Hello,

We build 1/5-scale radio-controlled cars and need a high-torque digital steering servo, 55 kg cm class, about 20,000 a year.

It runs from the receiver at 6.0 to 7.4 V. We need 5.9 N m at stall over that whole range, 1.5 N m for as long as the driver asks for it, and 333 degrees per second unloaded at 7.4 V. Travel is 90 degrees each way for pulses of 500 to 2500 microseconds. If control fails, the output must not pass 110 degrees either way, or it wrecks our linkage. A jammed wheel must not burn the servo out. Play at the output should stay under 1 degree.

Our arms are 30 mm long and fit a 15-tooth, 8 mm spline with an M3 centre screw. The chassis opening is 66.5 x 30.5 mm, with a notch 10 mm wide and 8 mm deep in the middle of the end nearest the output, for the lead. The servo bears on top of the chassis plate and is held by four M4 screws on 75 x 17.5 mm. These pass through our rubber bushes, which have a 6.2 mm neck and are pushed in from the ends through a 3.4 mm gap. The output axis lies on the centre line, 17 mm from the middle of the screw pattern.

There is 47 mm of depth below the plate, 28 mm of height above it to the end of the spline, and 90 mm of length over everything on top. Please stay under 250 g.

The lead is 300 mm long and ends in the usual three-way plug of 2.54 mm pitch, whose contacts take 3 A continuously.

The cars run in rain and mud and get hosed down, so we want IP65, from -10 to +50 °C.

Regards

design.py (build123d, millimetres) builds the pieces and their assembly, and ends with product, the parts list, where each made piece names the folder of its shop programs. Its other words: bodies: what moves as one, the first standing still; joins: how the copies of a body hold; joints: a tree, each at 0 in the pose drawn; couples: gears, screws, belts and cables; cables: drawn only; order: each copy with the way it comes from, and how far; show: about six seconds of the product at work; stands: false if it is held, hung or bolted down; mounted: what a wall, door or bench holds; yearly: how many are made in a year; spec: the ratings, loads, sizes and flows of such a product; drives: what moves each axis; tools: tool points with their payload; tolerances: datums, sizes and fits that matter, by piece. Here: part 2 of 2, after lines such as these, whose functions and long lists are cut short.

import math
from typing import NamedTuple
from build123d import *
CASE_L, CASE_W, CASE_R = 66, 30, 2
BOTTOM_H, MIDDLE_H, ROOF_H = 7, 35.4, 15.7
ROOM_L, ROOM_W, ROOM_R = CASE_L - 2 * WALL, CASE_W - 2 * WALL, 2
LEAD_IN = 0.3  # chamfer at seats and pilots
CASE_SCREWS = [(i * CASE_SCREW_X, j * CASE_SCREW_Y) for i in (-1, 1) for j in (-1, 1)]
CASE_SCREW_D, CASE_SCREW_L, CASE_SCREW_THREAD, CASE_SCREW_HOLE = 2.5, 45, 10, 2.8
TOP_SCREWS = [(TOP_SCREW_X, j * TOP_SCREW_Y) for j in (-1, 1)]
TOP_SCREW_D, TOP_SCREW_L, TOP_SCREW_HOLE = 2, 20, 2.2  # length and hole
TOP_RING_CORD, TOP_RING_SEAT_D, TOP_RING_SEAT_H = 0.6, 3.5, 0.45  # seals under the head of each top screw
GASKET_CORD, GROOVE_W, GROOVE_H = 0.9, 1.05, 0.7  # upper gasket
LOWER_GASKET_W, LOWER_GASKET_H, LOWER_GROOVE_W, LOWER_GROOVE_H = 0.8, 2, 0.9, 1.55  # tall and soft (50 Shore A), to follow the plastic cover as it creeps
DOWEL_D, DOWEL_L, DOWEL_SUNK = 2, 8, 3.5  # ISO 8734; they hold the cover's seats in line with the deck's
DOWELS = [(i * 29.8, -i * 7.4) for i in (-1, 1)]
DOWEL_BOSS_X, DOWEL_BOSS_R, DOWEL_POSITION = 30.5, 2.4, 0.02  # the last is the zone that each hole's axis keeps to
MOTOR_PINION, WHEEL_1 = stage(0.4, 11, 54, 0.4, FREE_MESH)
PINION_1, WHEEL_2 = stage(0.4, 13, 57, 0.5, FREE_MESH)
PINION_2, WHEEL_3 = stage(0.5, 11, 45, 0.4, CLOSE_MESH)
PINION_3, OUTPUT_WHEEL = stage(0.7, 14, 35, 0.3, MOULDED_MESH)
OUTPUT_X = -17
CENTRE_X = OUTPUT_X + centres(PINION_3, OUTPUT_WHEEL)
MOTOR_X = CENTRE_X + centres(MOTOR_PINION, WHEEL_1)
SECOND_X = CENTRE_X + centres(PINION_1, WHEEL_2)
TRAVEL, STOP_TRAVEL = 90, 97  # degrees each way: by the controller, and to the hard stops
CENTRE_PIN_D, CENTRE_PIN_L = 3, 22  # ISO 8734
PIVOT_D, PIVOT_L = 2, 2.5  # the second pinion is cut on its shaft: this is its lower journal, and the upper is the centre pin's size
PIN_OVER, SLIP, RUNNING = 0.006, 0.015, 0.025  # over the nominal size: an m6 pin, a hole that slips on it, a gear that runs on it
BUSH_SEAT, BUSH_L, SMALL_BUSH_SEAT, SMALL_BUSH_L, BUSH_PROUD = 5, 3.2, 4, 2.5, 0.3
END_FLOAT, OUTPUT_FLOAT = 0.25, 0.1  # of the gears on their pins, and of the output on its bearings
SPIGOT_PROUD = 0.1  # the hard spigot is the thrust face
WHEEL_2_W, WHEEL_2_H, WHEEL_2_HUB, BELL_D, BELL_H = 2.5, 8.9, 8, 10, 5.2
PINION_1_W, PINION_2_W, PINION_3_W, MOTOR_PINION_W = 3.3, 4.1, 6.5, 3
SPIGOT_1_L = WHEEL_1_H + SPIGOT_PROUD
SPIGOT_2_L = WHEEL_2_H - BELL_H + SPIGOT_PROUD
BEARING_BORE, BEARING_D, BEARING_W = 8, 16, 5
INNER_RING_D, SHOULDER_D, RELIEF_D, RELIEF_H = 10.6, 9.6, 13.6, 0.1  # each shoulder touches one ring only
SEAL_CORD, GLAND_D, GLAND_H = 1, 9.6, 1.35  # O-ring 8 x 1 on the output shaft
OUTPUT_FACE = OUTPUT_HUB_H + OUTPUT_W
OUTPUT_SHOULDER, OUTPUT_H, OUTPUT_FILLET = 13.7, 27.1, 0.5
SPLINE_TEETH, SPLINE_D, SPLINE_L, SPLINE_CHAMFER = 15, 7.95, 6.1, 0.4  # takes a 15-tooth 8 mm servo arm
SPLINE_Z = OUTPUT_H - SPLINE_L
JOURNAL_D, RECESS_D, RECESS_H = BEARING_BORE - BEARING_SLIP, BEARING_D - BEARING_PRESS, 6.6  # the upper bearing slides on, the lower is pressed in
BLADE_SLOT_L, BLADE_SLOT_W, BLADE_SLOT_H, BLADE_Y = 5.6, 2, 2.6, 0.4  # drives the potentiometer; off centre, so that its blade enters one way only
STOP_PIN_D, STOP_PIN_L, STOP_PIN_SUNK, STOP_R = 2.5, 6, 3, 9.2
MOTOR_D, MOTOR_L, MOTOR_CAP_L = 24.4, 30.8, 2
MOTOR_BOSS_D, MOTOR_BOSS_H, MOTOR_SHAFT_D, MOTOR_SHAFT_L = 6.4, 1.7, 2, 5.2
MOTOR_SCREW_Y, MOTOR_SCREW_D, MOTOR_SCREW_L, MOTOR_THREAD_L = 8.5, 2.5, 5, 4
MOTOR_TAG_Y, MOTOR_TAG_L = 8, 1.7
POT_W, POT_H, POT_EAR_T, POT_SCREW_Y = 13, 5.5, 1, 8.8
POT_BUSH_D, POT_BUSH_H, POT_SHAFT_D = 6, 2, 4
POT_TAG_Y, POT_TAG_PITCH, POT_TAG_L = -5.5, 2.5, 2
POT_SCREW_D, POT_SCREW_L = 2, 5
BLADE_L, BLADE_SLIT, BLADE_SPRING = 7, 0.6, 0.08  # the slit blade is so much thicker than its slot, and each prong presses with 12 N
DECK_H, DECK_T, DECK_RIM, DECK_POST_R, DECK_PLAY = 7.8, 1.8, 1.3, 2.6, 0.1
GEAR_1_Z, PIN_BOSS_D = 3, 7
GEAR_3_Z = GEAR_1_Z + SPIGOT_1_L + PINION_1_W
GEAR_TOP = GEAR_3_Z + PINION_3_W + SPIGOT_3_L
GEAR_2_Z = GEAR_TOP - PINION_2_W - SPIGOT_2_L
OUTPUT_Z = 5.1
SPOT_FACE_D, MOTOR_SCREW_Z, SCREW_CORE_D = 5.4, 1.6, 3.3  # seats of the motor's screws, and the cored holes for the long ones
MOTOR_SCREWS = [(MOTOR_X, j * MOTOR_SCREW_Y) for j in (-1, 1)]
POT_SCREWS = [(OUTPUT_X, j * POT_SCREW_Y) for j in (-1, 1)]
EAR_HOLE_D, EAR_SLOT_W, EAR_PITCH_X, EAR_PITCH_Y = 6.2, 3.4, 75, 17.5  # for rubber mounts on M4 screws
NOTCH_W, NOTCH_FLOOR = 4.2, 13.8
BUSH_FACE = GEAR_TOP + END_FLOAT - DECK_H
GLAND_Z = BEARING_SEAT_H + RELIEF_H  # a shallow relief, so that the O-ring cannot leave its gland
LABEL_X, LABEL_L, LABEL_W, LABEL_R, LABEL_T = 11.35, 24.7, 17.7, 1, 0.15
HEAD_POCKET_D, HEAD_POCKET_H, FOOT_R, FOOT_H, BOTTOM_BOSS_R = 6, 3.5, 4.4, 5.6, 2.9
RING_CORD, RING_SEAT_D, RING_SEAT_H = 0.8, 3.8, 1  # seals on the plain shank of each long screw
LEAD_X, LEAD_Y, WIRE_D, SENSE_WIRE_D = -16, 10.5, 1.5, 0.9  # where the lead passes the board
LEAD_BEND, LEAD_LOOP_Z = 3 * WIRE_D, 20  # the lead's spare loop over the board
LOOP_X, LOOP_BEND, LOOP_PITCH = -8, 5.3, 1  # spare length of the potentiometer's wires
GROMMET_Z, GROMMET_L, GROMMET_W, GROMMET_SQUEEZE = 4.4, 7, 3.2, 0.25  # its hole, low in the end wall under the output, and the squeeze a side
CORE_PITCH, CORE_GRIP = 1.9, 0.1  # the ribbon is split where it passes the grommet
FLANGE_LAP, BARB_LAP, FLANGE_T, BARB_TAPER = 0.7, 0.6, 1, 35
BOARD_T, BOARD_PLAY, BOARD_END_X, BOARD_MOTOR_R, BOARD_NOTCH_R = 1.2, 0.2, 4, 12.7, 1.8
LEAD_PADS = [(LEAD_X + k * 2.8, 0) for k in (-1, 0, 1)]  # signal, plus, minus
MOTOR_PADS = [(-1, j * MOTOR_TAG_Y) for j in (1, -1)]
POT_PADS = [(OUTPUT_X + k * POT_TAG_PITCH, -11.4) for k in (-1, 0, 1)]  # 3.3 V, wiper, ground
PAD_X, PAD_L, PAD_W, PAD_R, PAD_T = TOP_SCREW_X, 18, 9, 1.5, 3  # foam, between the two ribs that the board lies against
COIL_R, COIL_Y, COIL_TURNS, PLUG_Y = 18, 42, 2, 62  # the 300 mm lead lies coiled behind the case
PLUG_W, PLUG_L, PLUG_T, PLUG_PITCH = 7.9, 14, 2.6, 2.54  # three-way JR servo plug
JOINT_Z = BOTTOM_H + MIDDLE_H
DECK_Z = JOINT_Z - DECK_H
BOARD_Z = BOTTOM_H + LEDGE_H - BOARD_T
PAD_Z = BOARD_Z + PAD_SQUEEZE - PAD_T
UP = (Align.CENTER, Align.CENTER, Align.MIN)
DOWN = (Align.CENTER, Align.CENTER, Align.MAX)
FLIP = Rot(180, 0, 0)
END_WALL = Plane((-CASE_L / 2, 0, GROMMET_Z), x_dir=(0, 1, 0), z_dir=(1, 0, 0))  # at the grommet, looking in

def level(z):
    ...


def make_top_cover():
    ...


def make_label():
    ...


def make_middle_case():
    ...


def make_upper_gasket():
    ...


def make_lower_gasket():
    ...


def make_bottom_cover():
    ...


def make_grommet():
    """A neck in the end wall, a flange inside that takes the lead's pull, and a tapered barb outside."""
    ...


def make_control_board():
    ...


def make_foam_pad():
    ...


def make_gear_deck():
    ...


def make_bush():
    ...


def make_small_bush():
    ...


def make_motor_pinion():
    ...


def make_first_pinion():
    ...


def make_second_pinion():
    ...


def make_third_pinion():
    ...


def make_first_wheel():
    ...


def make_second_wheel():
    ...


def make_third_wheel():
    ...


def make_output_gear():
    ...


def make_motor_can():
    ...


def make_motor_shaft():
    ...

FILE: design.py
def make_potentiometer_body():
    with BuildPart() as body:
        with BuildSketch():
            RectangleRounded(POT_W, POT_W, 1.5)
        extrude(amount=-POT_H)
        with BuildSketch():
            SlotCenterToCenter(2 * POT_SCREW_Y, 5, rotation=90)  # mounting ears
            with Locations((0, -POT_SCREW_Y), (0, POT_SCREW_Y)):
                Circle(POT_SCREW_D / 2 + 0.1, mode=Mode.SUBTRACT)
        extrude(amount=-POT_EAR_T)
        Cylinder(POT_BUSH_D / 2, POT_BUSH_H, align=UP)
        chamfer(body.edges().sort_by(Axis.Z)[-1], LEAD_IN)
        Cylinder(POT_SHAFT_D / 2 + 0.03, POT_H + POT_BUSH_H, mode=Mode.SUBTRACT)
        with Locations((0, POT_TAG_Y, -POT_H)), GridLocations(POT_TAG_PITCH, 0, 3, 1):
            Box(1.4, 0.4, POT_TAG_L, align=DOWN)  # solder tags
    return body.part


def make_potentiometer_shaft():
    """Ends in a slit blade, drawn as sold: the slot springs its two prongs together."""
    foot, tip = END_FLOAT - (POT_H + POT_BUSH_H) / 2, OUTPUT_Z + RECESS_H + BLADE_SLOT_H - END_FLOAT
    with BuildPart() as shaft:
        with Locations((0, 0, foot)):
            Cylinder(POT_SHAFT_D / 2, tip - BLADE_L - foot, align=UP)
        with BuildSketch(level(tip - BLADE_L)):
            Circle(POT_SHAFT_D / 2)
            with Locations((0, BLADE_Y)):
                Rectangle(2 * POT_SHAFT_D, BLADE_SLOT_W + BLADE_SPRING, mode=Mode.INTERSECT)
        extrude(amount=BLADE_L)
        chamfer(shaft.edges().group_by(Axis.Z)[-1], LEAD_IN)
        with Locations((0, BLADE_Y, tip)):
            Box(2 * POT_SHAFT_D, BLADE_SLIT, BLADE_L, align=DOWN, mode=Mode.SUBTRACT)
    return shaft.part


def make_bearing_inner_ring():
    with BuildPart() as ring:
        Cylinder(INNER_RING_D / 2, BEARING_W, align=UP)
        Hole(BEARING_BORE / 2)
        chamfer(ring.edges().filter_by(GeomType.CIRCLE).group_by(SortBy.RADIUS)[0], 0.15)
    return ring.part


def make_bearing_outer_ring():
    with BuildPart() as ring:
        Cylinder(BEARING_D / 2, BEARING_W, align=UP)
        chamfer(ring.edges().filter_by(GeomType.CIRCLE), 0.15)
        Hole(INNER_RING_D / 2 + 0.03)
        with Locations((0, 0, 0), (0, 0, BEARING_W)):
            Cylinder(RELIEF_D / 2 + 0.2, 0.5, mode=Mode.SUBTRACT)  # the shields lie below the faces
    return ring.part


def dowel(d, length):
    with BuildPart() as pin:
        Cylinder(d / 2, length, align=UP)
        chamfer(pin.edges().filter_by(GeomType.CIRCLE), d / 10)
    return pin.part


def make_centre_pin():
    return dowel(CENTRE_PIN_D + PIN_OVER, CENTRE_PIN_L)


def make_dowel():
    return dowel(DOWEL_D + PIN_OVER, DOWEL_L)


def make_stop_pin():
    # A coiled spring pin as it sits in its hole, its coils drawn as one wall
    with BuildPart() as pin:
        add(dowel(STOP_PIN_D, STOP_PIN_L))
        Hole(STOP_PIN_D / 4)
    return pin.part


def o_ring(inside, cord):
    with BuildPart() as ring:
        Torus((inside + cord) / 2, cord / 2)
    return ring.part


def make_shaft_seal():
    return o_ring(BEARING_BORE, SEAL_CORD)


def make_screw_seal():
    return o_ring(CASE_SCREW_D, RING_CORD)


def make_top_screw_seal():
    return o_ring(TOP_SCREW_D, TOP_RING_CORD)


def pan_screw(d, length, head_d, head_h):
    """Pan head with a cross recess."""
    with BuildPart() as screw:
        Cylinder(head_d / 2, head_h, align=UP)
        fillet(screw.edges().sort_by(Axis.Z)[-1], 0.55 * head_h)
        Cylinder(d / 2, length, align=DOWN)
        chamfer(screw.edges().sort_by(Axis.Z)[0], 0.12 * d)
        with BuildSketch(Plane.XZ, Plane.YZ):
            with Locations((0, 0.3 * head_h)):
                Polygon((-0.1 * d, 0), (0.1 * d, 0), (0.7 * d, head_h), (-0.7 * d, head_h), align=None)
        extrude(amount=0.12 * d, both=True, mode=Mode.SUBTRACT)
    return screw.part


def make_case_screw():
    return pan_screw(CASE_SCREW_D, CASE_SCREW_L, 5.7, 1.5)


def make_top_screw():
    return pan_screw(TOP_SCREW_D, TOP_SCREW_L, 4, 1.6)


def make_motor_screw():
    return pan_screw(MOTOR_SCREW_D, MOTOR_SCREW_L, 5, 2.1)


def make_potentiometer_screw():
    return pan_screw(POT_SCREW_D, POT_SCREW_L, 4, 1.6)


def make_plug():
    """Lies along +y; its two bevelled edges key it in the receiver's socket."""
    with BuildPart() as plug:
        Box(PLUG_W, PLUG_L, PLUG_T, align=(Align.CENTER, Align.MIN, Align.MIN))
        chamfer(plug.edges().filter_by(Axis.Y).group_by(Axis.Z)[-1], 0.6)
        with Locations((0, 0, PLUG_T / 2)), GridLocations(PLUG_PITCH, 0, 3, 1):
            Box(WIRE_D + 0.1, 4, WIRE_D + 0.1, mode=Mode.SUBTRACT)  # wire entries
            with Locations((0, PLUG_L, 0)):
                Box(0.9, 12, 0.9, mode=Mode.SUBTRACT)  # sockets for 0.64 square pins
    return plug.part


# ================================================================ wiring
def lead_wire(k, finish):
    """One core of the lead: from its pad over a spare loop, down past the board, out through the grommet, on edge along the end wall, twice round the coil and into the plug."""
    x, y, (pad_x, pad_y) = LEAD_X + k * WIRE_D, -k * CORE_PITCH, LEAD_PADS[k + 1]
    bend, outside = LEAD_BEND + (k + 1) * WIRE_D, -CASE_L / 2 - FLANGE_T / 2
    up, down, back, front, out = [0, 0, 1], [0, 0, -1], [0, 1, 0], [0, -1, 0], [-1, 0, 0]
    through = [
        ([pad_x, pad_y, BOARD_Z + BOARD_T], up),
        ([x, pad_y, LEAD_LOOP_Z], up),
        ([x, (pad_y + LEAD_Y) / 2, LEAD_LOOP_Z + (LEAD_Y - pad_y) / 2], back),
        ([x, LEAD_Y, LEAD_LOOP_Z], down),
        ([x, LEAD_Y, GROMMET_Z + LEAD_BEND], down),
        ([x, LEAD_Y - LEAD_BEND, GROMMET_Z], front),
        ([x - bend, y, GROMMET_Z], out),
        ([outside, y, GROMMET_Z], out),
        ([outside - LEAD_BEND, y + LEAD_BEND, GROMMET_Z - k * WIRE_D], back),
    ]
    steps, radius = 6 * COIL_TURNS, COIL_R + k * WIRE_D
    for n in range(steps + 1):
        turn = n * math.pi / 3
        spot = [-radius * math.cos(turn), COIL_Y + radius * math.sin(turn), GROMMET_Z + (PLUG_T / 2 - GROMMET_Z) * n / steps]
        through.append((spot, [math.sin(turn), math.cos(turn), 0]))
    through.append(([-COIL_R - k * PLUG_PITCH, PLUG_Y + 1, PLUG_T / 2], back))
    return {"d": WIRE_D, "finish": finish, "through": [["frame", *point] for point in through]}


def motor_wire(k, finish):
    (x, y), z = MOTOR_PADS[k], DECK_Z - MOTOR_L - MOTOR_TAG_L / 2
    through = [([MOTOR_X - 0.2, y, z], [-1, 0, 0]), ([x + BOARD_Z - z, y, z], [-1, 0, 0]), ([x, y, BOARD_Z], [0, 0, 1])]
    return {"d": WIRE_D, "finish": finish, "through": [["frame", *point] for point in through]}


def pot_wire(k, finish):
    """The three lie in nested loops, whose slack lets the board be lifted out."""
    tag, pad = Vector(POT_PADS[k][0], POT_TAG_Y, DECK_Z - POT_H - POT_TAG_L), Vector(*POT_PADS[k], BOARD_Z + BOARD_T)
    bend, middle = LOOP_BEND - k * LOOP_PITCH, (tag + pad) / 2
    reach, down, out = tag.Z - middle.Z - bend, [0, 0, -1], [1, 0, 0]
    back = Vector(pad.X - LOOP_X, pad.Y - middle.Y).normalized()
    through = [
        (list(tag), down),
        ([tag.X + bend, tag.Y, tag.Z - bend], out),
        ([LOOP_X, tag.Y, tag.Z - bend], out),
        ([LOOP_X + reach, (3 * tag.Y + middle.Y) / 4, middle.Z], down),
        ([LOOP_X, middle.Y, pad.Z + bend], list(back)),
        (list(pad + Vector(0, 0, bend) - back * bend), list(back)),
        (list(pad), down),
    ]
    return {"d": SENSE_WIRE_D, "finish": finish, "through": [["frame", *point] for point in through]}


# ================================================================ assembly
def on_deck(x, z, y=0):
    return Location((x, y, DECK_Z + z))


if __name__ == "__main__":
    bush, deck_dowel, inner_ring, outer_ring = make_bush(), make_dowel(), make_bearing_inner_ring(), make_bearing_outer_ring()
    case_screw, screw_seal, top_screw = make_case_screw(), make_screw_seal(), make_top_screw()
    top_screw_seal, motor_screw, pot_screw = make_top_screw_seal(), make_motor_screw(), make_potentiometer_screw()
    assembly = Compound(children=[
        Location((0, 0, 0)) * make_bottom_cover(),  # Bottom cover-1
        Location((0, 0, BOTTOM_H)) * make_middle_case(),  # Middle case-1
        Location((0, 0, JOINT_Z)) * make_top_cover(),  # Top cover-1
        Location((LABEL_X, 0, JOINT_Z + ROOF_H)) * make_label(),  # Label-1
        Location((0, 0, BOTTOM_H + LOWER_GROOVE_H / 2)) * make_lower_gasket(),  # Lower gasket-1
        Location((0, 0, JOINT_Z - GROOVE_H / 2)) * make_upper_gasket(),  # Upper gasket-1
        *[Location((x, y, HEAD_POCKET_H)) * FLIP * case_screw for x, y in CASE_SCREWS],  # Case screw
        *[Location((x, y, HEAD_POCKET_H + RING_SEAT_H / 2)) * screw_seal for x, y in CASE_SCREWS],  # Screw seal
        *[Location((x, y, JOINT_Z + NOTCH_FLOOR)) * top_screw for x, y in TOP_SCREWS],  # Top screw
        *[Location((x, y, JOINT_Z + NOTCH_FLOOR - TOP_RING_SEAT_H / 2)) * top_screw_seal for x, y in TOP_SCREWS],  # Top screw seal
        on_deck(0, 0) * make_gear_deck(),  # Gear deck-1
        *[on_deck(x, DECK_H - DOWEL_SUNK, y) * deck_dowel for x, y in DOWELS],  # Dowel
        *[on_deck(x, DECK_H + BUSH_FACE) * bush for x in (CENTRE_X, SECOND_X)],  # Bush
        on_deck(SECOND_X, GEAR_2_Z - SMALL_BUSH_L) * make_small_bush(),  # Small bush-1
        on_deck(CENTRE_X, 0) * make_centre_pin(),  # Centre pin-1
        on_deck(MOTOR_X, 0) * make_motor_can(),  # Motor can-1
        on_deck(MOTOR_X, 0) * make_motor_shaft(),  # Motor shaft-1
        *[on_deck(x, MOTOR_SCREW_Z, y) * motor_screw for x, y in MOTOR_SCREWS],  # Motor screw
        on_deck(MOTOR_X, MOTOR_SHAFT_L - MOTOR_PINION_W) * make_motor_pinion(),  # Motor pinion-1
        on_deck(CENTRE_X, GEAR_1_Z + SPIGOT_PROUD) * make_first_wheel(),  # First wheel-1
        on_deck(CENTRE_X, GEAR_1_Z) * make_first_pinion(),  # First pinion-1
        on_deck(SECOND_X, GEAR_2_Z + SPIGOT_PROUD - BELL_H) * make_second_wheel(),  # Second wheel-1
        on_deck(SECOND_X, GEAR_2_Z - PIVOT_L) * make_second_pinion(),  # Second pinion-1
        on_deck(CENTRE_X, GEAR_3_Z + PINION_3_W) * make_third_wheel(),  # Third wheel-1
        on_deck(CENTRE_X, GEAR_TOP) * FLIP * Rot(0, 0, 180 / PINION_3.count) * make_third_pinion(),  # Third pinion-1
        on_deck(OUTPUT_X, OUTPUT_Z) * make_output_gear(),  # Output gear-1
        on_deck(OUTPUT_X - STOP_R, OUTPUT_Z + OUTPUT_FACE - STOP_PIN_SUNK) * make_stop_pin(),  # Stop pin-1
        *[on_deck(OUTPUT_X, OUTPUT_Z + z) * inner_ring for z in (0, OUTPUT_SHOULDER)],  # Bearing inner ring
        *[on_deck(OUTPUT_X, OUTPUT_Z + z) * outer_ring for z in (0, OUTPUT_SHOULDER)],  # Bearing outer ring
        Location((OUTPUT_X, 0, JOINT_Z + GLAND_Z + (LEAD_IN + GLAND_H) / 2)) * make_shaft_seal(),  # Shaft seal-1
        on_deck(OUTPUT_X, 0) * make_potentiometer_body(),  # Potentiometer body-1
        on_deck(OUTPUT_X, 0) * make_potentiometer_shaft(),  # Potentiometer shaft-1
        *[on_deck(x, -POT_EAR_T, y) * FLIP * pot_screw for x, y in POT_SCREWS],  # Potentiometer screw
        Location((0, 0, BOARD_Z)) * make_control_board(),  # Control board-1
        Location((PAD_X, 0, PAD_Z), 90) * make_foam_pad(),  # Foam pad-1
        Location(END_WALL) * make_grommet(),  # Grommet-1
        Location((-COIL_R, PLUG_Y, 0)) * make_plug(),  # Plug-1
    ])


def made(folder, material, finish, **more):
    return {"folder": folder, "material": material, "finish": finish, **more}


def tapped(d, pitch, x, y, z0, z1):
    return {"male": False, "d": d, "pitch": pitch, "from": [x, y, z0], "to": [x, y, z1]}


def hinge(name, x, z, **more):
    return {"name": name, "type": "hinge", "on": "frame", "moves": name, "at": [x, 0, DECK_Z + z], "axis": [0, 0, 1], **more}


def mesh(follows, drive, pinion, wheel, between):
    return {"follows": follows, "drive": drive, "ratio": -wheel.count / pinion.count, "between": between}


def dowel_positions(z, way, joint_face):
    holes = [[x, y, z + way * DOWEL_SUNK / 2] for x, y in DOWELS]
    return {"general": "ISO 2768-mK", "datums": [joint_face, *holes], "features": [{"at": hole, "position": DOWEL_POSITION} for hole in holes]}


def copies(name, count):
    return [f"{name}-{n + 1}" for n in range(count)]


def from_above(*names, travel=25):
    return {"put": list(names), "from": [0, 0, 1], "travel": travel}


def from_below(*names, travel=25):
    return {"put": list(names), "from": [0, 0, -1], "travel": travel}


MOTOR = "brushed DC motor 24.4 x 30.8, 7.4 V 12 W, 13700 rpm, 5.1 mN m/A, 0.55 ohm, knurled 2 mm shaft"
POTENTIOMETER = "servo potentiometer 13 mm, 5k linear, 220 degrees, slit blade shaft"
BEARING = "BEARING 688"
GEAR_STEEL = "case-hardening steel 16MnCr5"

product = {
    "name": "Digital steering servo, 55 kg cm",
    "yearly": 20000,
    "pieces": {
        "Top cover": made("top_cover", "aluminium A380", "#141416 paint"),
        "Middle case": made("middle_case", "aluminium 6063-T6", "#b0242a anodised aluminium"),
        "Bottom cover": made("bottom_cover", "ABS", "black plastic"),
        "Label": made("label", "PET", "#26262a plastic"),
        "Gear deck": made("gear_deck", "aluminium A380", "aluminium"),
        "Upper gasket": made("upper_gasket", "rubber NBR", "black rubber"),
        "Lower gasket": made("lower_gasket", "rubber NBR", "black rubber"),
        "Grommet": made("grommet", "rubber NBR", "black rubber"),
        "Foam pad": made("foam_pad", "foam", "dark grey foam"),
        "Control board": made("control_board", "FR4", "green plastic"),
        "Bush": made("bush", "brass C360", "brass"),
        "Small bush": made("small_bush", "brass C360", "brass"),
        "Motor pinion": made("motor_pinion", "brass C360", "brass"),
        "First wheel": made("first_wheel", "brass C360", "brass"),
        "First pinion": made("first_pinion", GEAR_STEEL, "blackened steel"),
        "Second wheel": made("second_wheel", "alloy steel 42CrMo4", "blackened steel"),
        "Second pinion": made("second_pinion", GEAR_STEEL, "blackened steel"),
        "Third wheel": made("third_wheel", GEAR_STEEL, "blackened steel"),
        "Third pinion": made("third_pinion", GEAR_STEEL, "blackened steel"),
        "Output gear": made("output_gear", GEAR_STEEL, "nickel"),
        # The armature's mass is counted with the can, and the balls' with the bearing rings
        "Motor can": {"bought": MOTOR, "material": "steel", "finish": "zinc steel", "grams": 50,
                      "threads": [tapped(MOTOR_SCREW_D, 0.45, 0, j * MOTOR_SCREW_Y, 0, -MOTOR_THREAD_L) for j in (-1, 1)]},
        "Motor shaft": {"bought": MOTOR, "material": "steel", "finish": "steel", "grams": 1},
        "Potentiometer body": {"bought": POTENTIOMETER, "material": "PBT", "finish": "black plastic", "grams": 2},
        "Potentiometer shaft": {"bought": POTENTIOMETER, "material": "brass", "finish": "nickel", "grams": 1.5},
        "Bearing inner ring": {"bought": BEARING, "material": "bearing steel 100Cr6", "finish": "steel", "grams": 1.3},
        "Bearing outer ring": {"bought": BEARING, "material": "bearing steel 100Cr6", "finish": "steel", "grams": 2.7},
        "Centre pin": {"bought": "hardened dowel pin 3 m6 x 22, steel, ISO 8734", "material": "hardened steel, 60 HRC", "finish": "ground steel", "grams": 1.2},
        "Dowel": {"bought": "hardened dowel pin 2 m6 x 8, steel, ISO 8734", "material": "hardened steel, 60 HRC", "finish": "ground steel", "grams": 0.2},
        "Stop pin": {"bought": "coiled spring pin 2.5 x 6, heavy duty, ISO 8748", "material": "spring steel", "finish": "steel", "grams": 0.17},
        "Shaft seal": {"bought": "ORING 8x1", "material": "rubber NBR", "finish": "black rubber"},
        "Screw seal": {"bought": "ORING 2.5x0.8", "material": "rubber NBR", "finish": "black rubber"},
        "Top screw seal": {"bought": "ORING 2x0.6", "material": "rubber NBR", "finish": "black rubber"},
        "Case screw": {"bought": "truss head screw M2.5 x 45, JIS B 1111 head, full shank, 10 mm of thread", "material": "steel", "finish": "blackened steel", "grams": 1.8,
                       "threads": [{"male": True, "d": CASE_SCREW_D, "pitch": 0.45, "from": [0, 0, CASE_SCREW_THREAD - CASE_SCREW_L], "to": [0, 0, -CASE_SCREW_L]}]},
        "Top screw": {"bought": "ISO7045 M2x20", "finish": "blackened steel"},
        "Motor screw": {"bought": "ISO7045 M2.5x5", "finish": "zinc steel"},
        "Potentiometer screw": {"bought": "ISO7045 M2x5", "finish": "zinc steel"},
        "Plug": {"bought": "JR receiver plug for supply and signal, 3 way, 2.54 pitch, keyed, gold contacts", "material": "PBT", "finish": "black plastic", "grams": 0.6},
    },
    "bodies": {
        "frame": ["Middle case-1"],
        "output": ["Output gear-1", "Stop pin-1", "Bearing outer ring-1", "Bearing inner ring-2", "Potentiometer shaft-1"],
        "third gear": ["Third wheel-1", "Third pinion-1"],
        "second gear": ["Second wheel-1", "Second pinion-1"],
        "first gear": ["First wheel-1", "First pinion-1"],
        "rotor": ["Motor shaft-1", "Motor pinion-1"],
    },
    # The pinions' spigots and the motor shaft are knurled; bushes, pins and dowels are plain.
    # The potentiometer's slit blade grips its slot with 35 N mm, ten times the wiper's drag, so there is no lost motion.
    # Label and foam pad are self-adhesive.
    "joins": [
        ["Bush-1", "Top cover-1", "press"],
        ["Bush-2", "Top cover-1", "press"],
        *[[part, "Gear deck-1", "press"] for part in ("Centre pin-1", "Small bush-1", *copies("Dowel", 2))],
        ["Motor pinion-1", "Motor shaft-1", "press"],
        ["First pinion-1", "First wheel-1", "press"],
        ["Second pinion-1", "Second wheel-1", "press"],
        ["Third pinion-1", "Third wheel-1", "press"],
        ["Stop pin-1", "Output gear-1", "press"],
        ["Bearing outer ring-1", "Output gear-1", "press"],
        ["Label-1", "Top cover-1", "glue"],
        ["Foam pad-1", "Bottom cover-1", "glue"],
    ],
    "joints": [
        # The range is the controller's; the stop pin meets the cover's lugs 7 degrees further on.
        hinge("output", OUTPUT_X, OUTPUT_Z + OUTPUT_SHOULDER, range=[-TRAVEL, TRAVEL]),
        hinge("third gear", CENTRE_X, GEAR_3_Z + PINION_3_W),
        hinge("second gear", SECOND_X, GEAR_2_Z + SPIGOT_2_L),
        hinge("first gear", CENTRE_X, GEAR_1_Z + SPIGOT_1_L),
        hinge("rotor", MOTOR_X, 0),
    ],
    "couples": [
        mesh("third gear", "output", PINION_3, OUTPUT_WHEEL, ["Third pinion-1", "Output gear-1"]),
        mesh("second gear", "third gear", PINION_2, WHEEL_3, ["Second pinion-1", "Third wheel-1"]),
        mesh("first gear", "second gear", PINION_1, WHEEL_2, ["First pinion-1", "Second wheel-1"]),
        mesh("rotor", "first gear", MOTOR_PINION, WHEEL_1, ["Motor pinion-1", "First wheel-1"]),
    ],
    # The board limits the motor to 8.3 A: (8.3 - 0.15) A x 5.1 mN m/A x 220.2 x 0.65 = 5.9 N m, from 6.0 V up.
    # For good it allows 2.2 A, which gives 1.5 N m and 2.7 W of heat. Running free, it turns 373 degrees a second at 7.4 V and 302 at 6.0 V.
    "drives": [{"joint": "output", "by": ["Motor can-1", "Motor shaft-1"], "rated": 1.5, "peak": 5.9, "speed": 333, "brake": False}],
    # The rated load is 5 kg of pull at the end of a 30 mm arm; the arm is an accessory, so the load stands on the spline
    "tools": [{"on": "Output gear-1", "at": [OUTPUT_X, 0, DECK_Z + OUTPUT_Z + OUTPUT_H], "payload_kg": 5}],
    # Rails: VBAT, 6.0 to 7.4 V from the receiver through the plug (3 A for good), the red and brown cores (0.5 mm2) and a 5 A slow fuse:
    #   0.15 A running free, 2.2 A at the rated torque, 5.5 to 7 A in a stall and never over 8.3 A;
    #   +3V3 from the board's regulator, 10 mA, for the controller, the shunt's amplifier and the potentiometer.
    # Command: 500 to 2500 microsecond pulses of 3 to 5 V on the orange core, to the controller's input, which is high from 2.3 V.
    # Motor: the board's gate driver and H-bridge (35 A MOSFETs), by the red and black wires (0.5 mm2).
    #   A shunt under the bridge, read by an amplifier, ends each drive pulse at 8.3 A, of the 13.4 A that the winding would take. After 0.6 s over 2.2 A, or when the controller
    #   reads 85 C, the limit falls to 2.2 A: a stall warms the plug by 2 K and the winding by 10 K, and then draws 0.4 A from the supply.
    # Potentiometer: the controller's analogue input, by the red, white and black wires (0.08 mm2).
    # There is no holding brake, fan or stop button: pulling the plug stops the drive.
    "cables": [
        *[lead_wire(k, f"{colour} plastic") for k, colour in zip((-1, 0, 1), ("orange", "red", "brown"))],
        *[motor_wire(k, f"{colour} plastic") for k, colour in enumerate(("red", "black"))],
        *[pot_wire(k, f"{colour} plastic") for k, colour in enumerate(("red", "white", "black"))],
    ],
    # Teeth, pins and shaft seal are greased, the motor's cradle gets heat paste, and all screws get liquid thread locker.
    # For the long screws it is dosed into the top cover's blind holes, so that they pass the plastic dry.
    # The long screws run in freely and are tightened to 0.1 N m, about 200 N each; the gaskets take 250 N in all.
    "order": [
        {"put": ["Middle case-1"]},
        {"group": "first gear", "steps": [{"put": ["First wheel-1"]}, from_above("First pinion-1")]},
        {"group": "second gear", "steps": [{"put": ["Second wheel-1"]}, from_above("Second pinion-1")]},
        {"group": "third gear", "steps": [{"put": ["Third wheel-1"]}, from_below("Third pinion-1")]},
        {"group": "output", "steps": [{"put": ["Output gear-1"]}, from_above("Stop pin-1"), from_below("Bearing inner ring-1", "Bearing outer ring-1")]},
        {"group": "motor", "steps": [{"put": ["Motor can-1", "Motor shaft-1"]}, from_above("Motor pinion-1")]},
        {"group": "deck", "steps": [
            {"put": ["Gear deck-1"]},
            from_above("Centre pin-1", "Small bush-1", *copies("Dowel", 2)),
            from_below("Potentiometer body-1", "Potentiometer shaft-1"),  # set to the middle of its track
            from_below(*copies("Potentiometer screw", 2)),
            from_above("@first gear"),
            from_below("@motor"),
            from_above(*copies("Motor screw", 2)),
        ]},
        from_above("@deck", travel=45),
        from_above("Upper gasket-1"),
        from_above("@second gear"),
        from_above("@output"),
        from_above("@third gear"),
        from_above("Bearing inner ring-2", "Bearing outer ring-2"),  # a sliding fit: no press force passes the lower bearing
        from_above("Shaft seal-1"),  # while it is free, its bore passes the spline
        {"group": "cover", "steps": [{"put": ["Top cover-1"]}, from_below(*copies("Bush", 2))]},
        from_above("@cover", travel=30),
        from_above(*copies("Top screw seal", 2)),
        from_above(*copies("Top screw", 2)),
        from_below("Lower gasket-1"),
        {"group": "bottom", "steps": [{"put": ["Bottom cover-1"]}, from_above("Foam pad-1", "Grommet-1"), from_below(*copies("Screw seal", 4))]},
        from_below("Control board-1"),  # the lead is first threaded through the seated grommet and all wires are soldered; the cover hangs aside on the lead's loop
        from_below("@bottom"),
        from_below(*copies("Case screw", 4), travel=50),
        from_above("Label-1"),
        from_above("Plug-1"),  # it comes crimped on the lead
    ],
    "show": [
        {"move": {"output": TRAVEL}, "seconds": 1.2},
        {"move": {"output": -TRAVEL}, "seconds": 2},
        {"move": {"output": TRAVEL / 2}, "seconds": 1.2},
        {"move": {"output": -TRAVEL / 2}, "seconds": 0.9},
        {"move": {"output": 0}, "seconds": 0.7},
    ],
    # The two dowels go into both castings at once: each pair of holes is reamed in one set-up, to a close position.
    "tolerances": {
        "Gear deck": dowel_positions(DECK_H, -1, [0, ROOM_W / 2 - DECK_PLAY - DECK_RIM / 2, DECK_H]),
        "Top cover": dowel_positions(0, 1, [EAR_PITCH_X / 2, 0, 0]),
    },
    # It works bolted to a chassis, by the four holes in the ears of its top cover.
    "stands": False,
    "mounted": ["Top cover-1"],
    "spec": {
        "grams": 205, "volts": 7.4, "ip": 65,
        "loads": [{"joint": "output", "newton_metres": 5.9},
                  {"on": "Output gear-1", "newtons": 196, "way": [0, 1, 0], "at": [OUTPUT_X, 0, DECK_Z + OUTPUT_Z + SPLINE_Z + SPLINE_L / 2]}],
    },
}
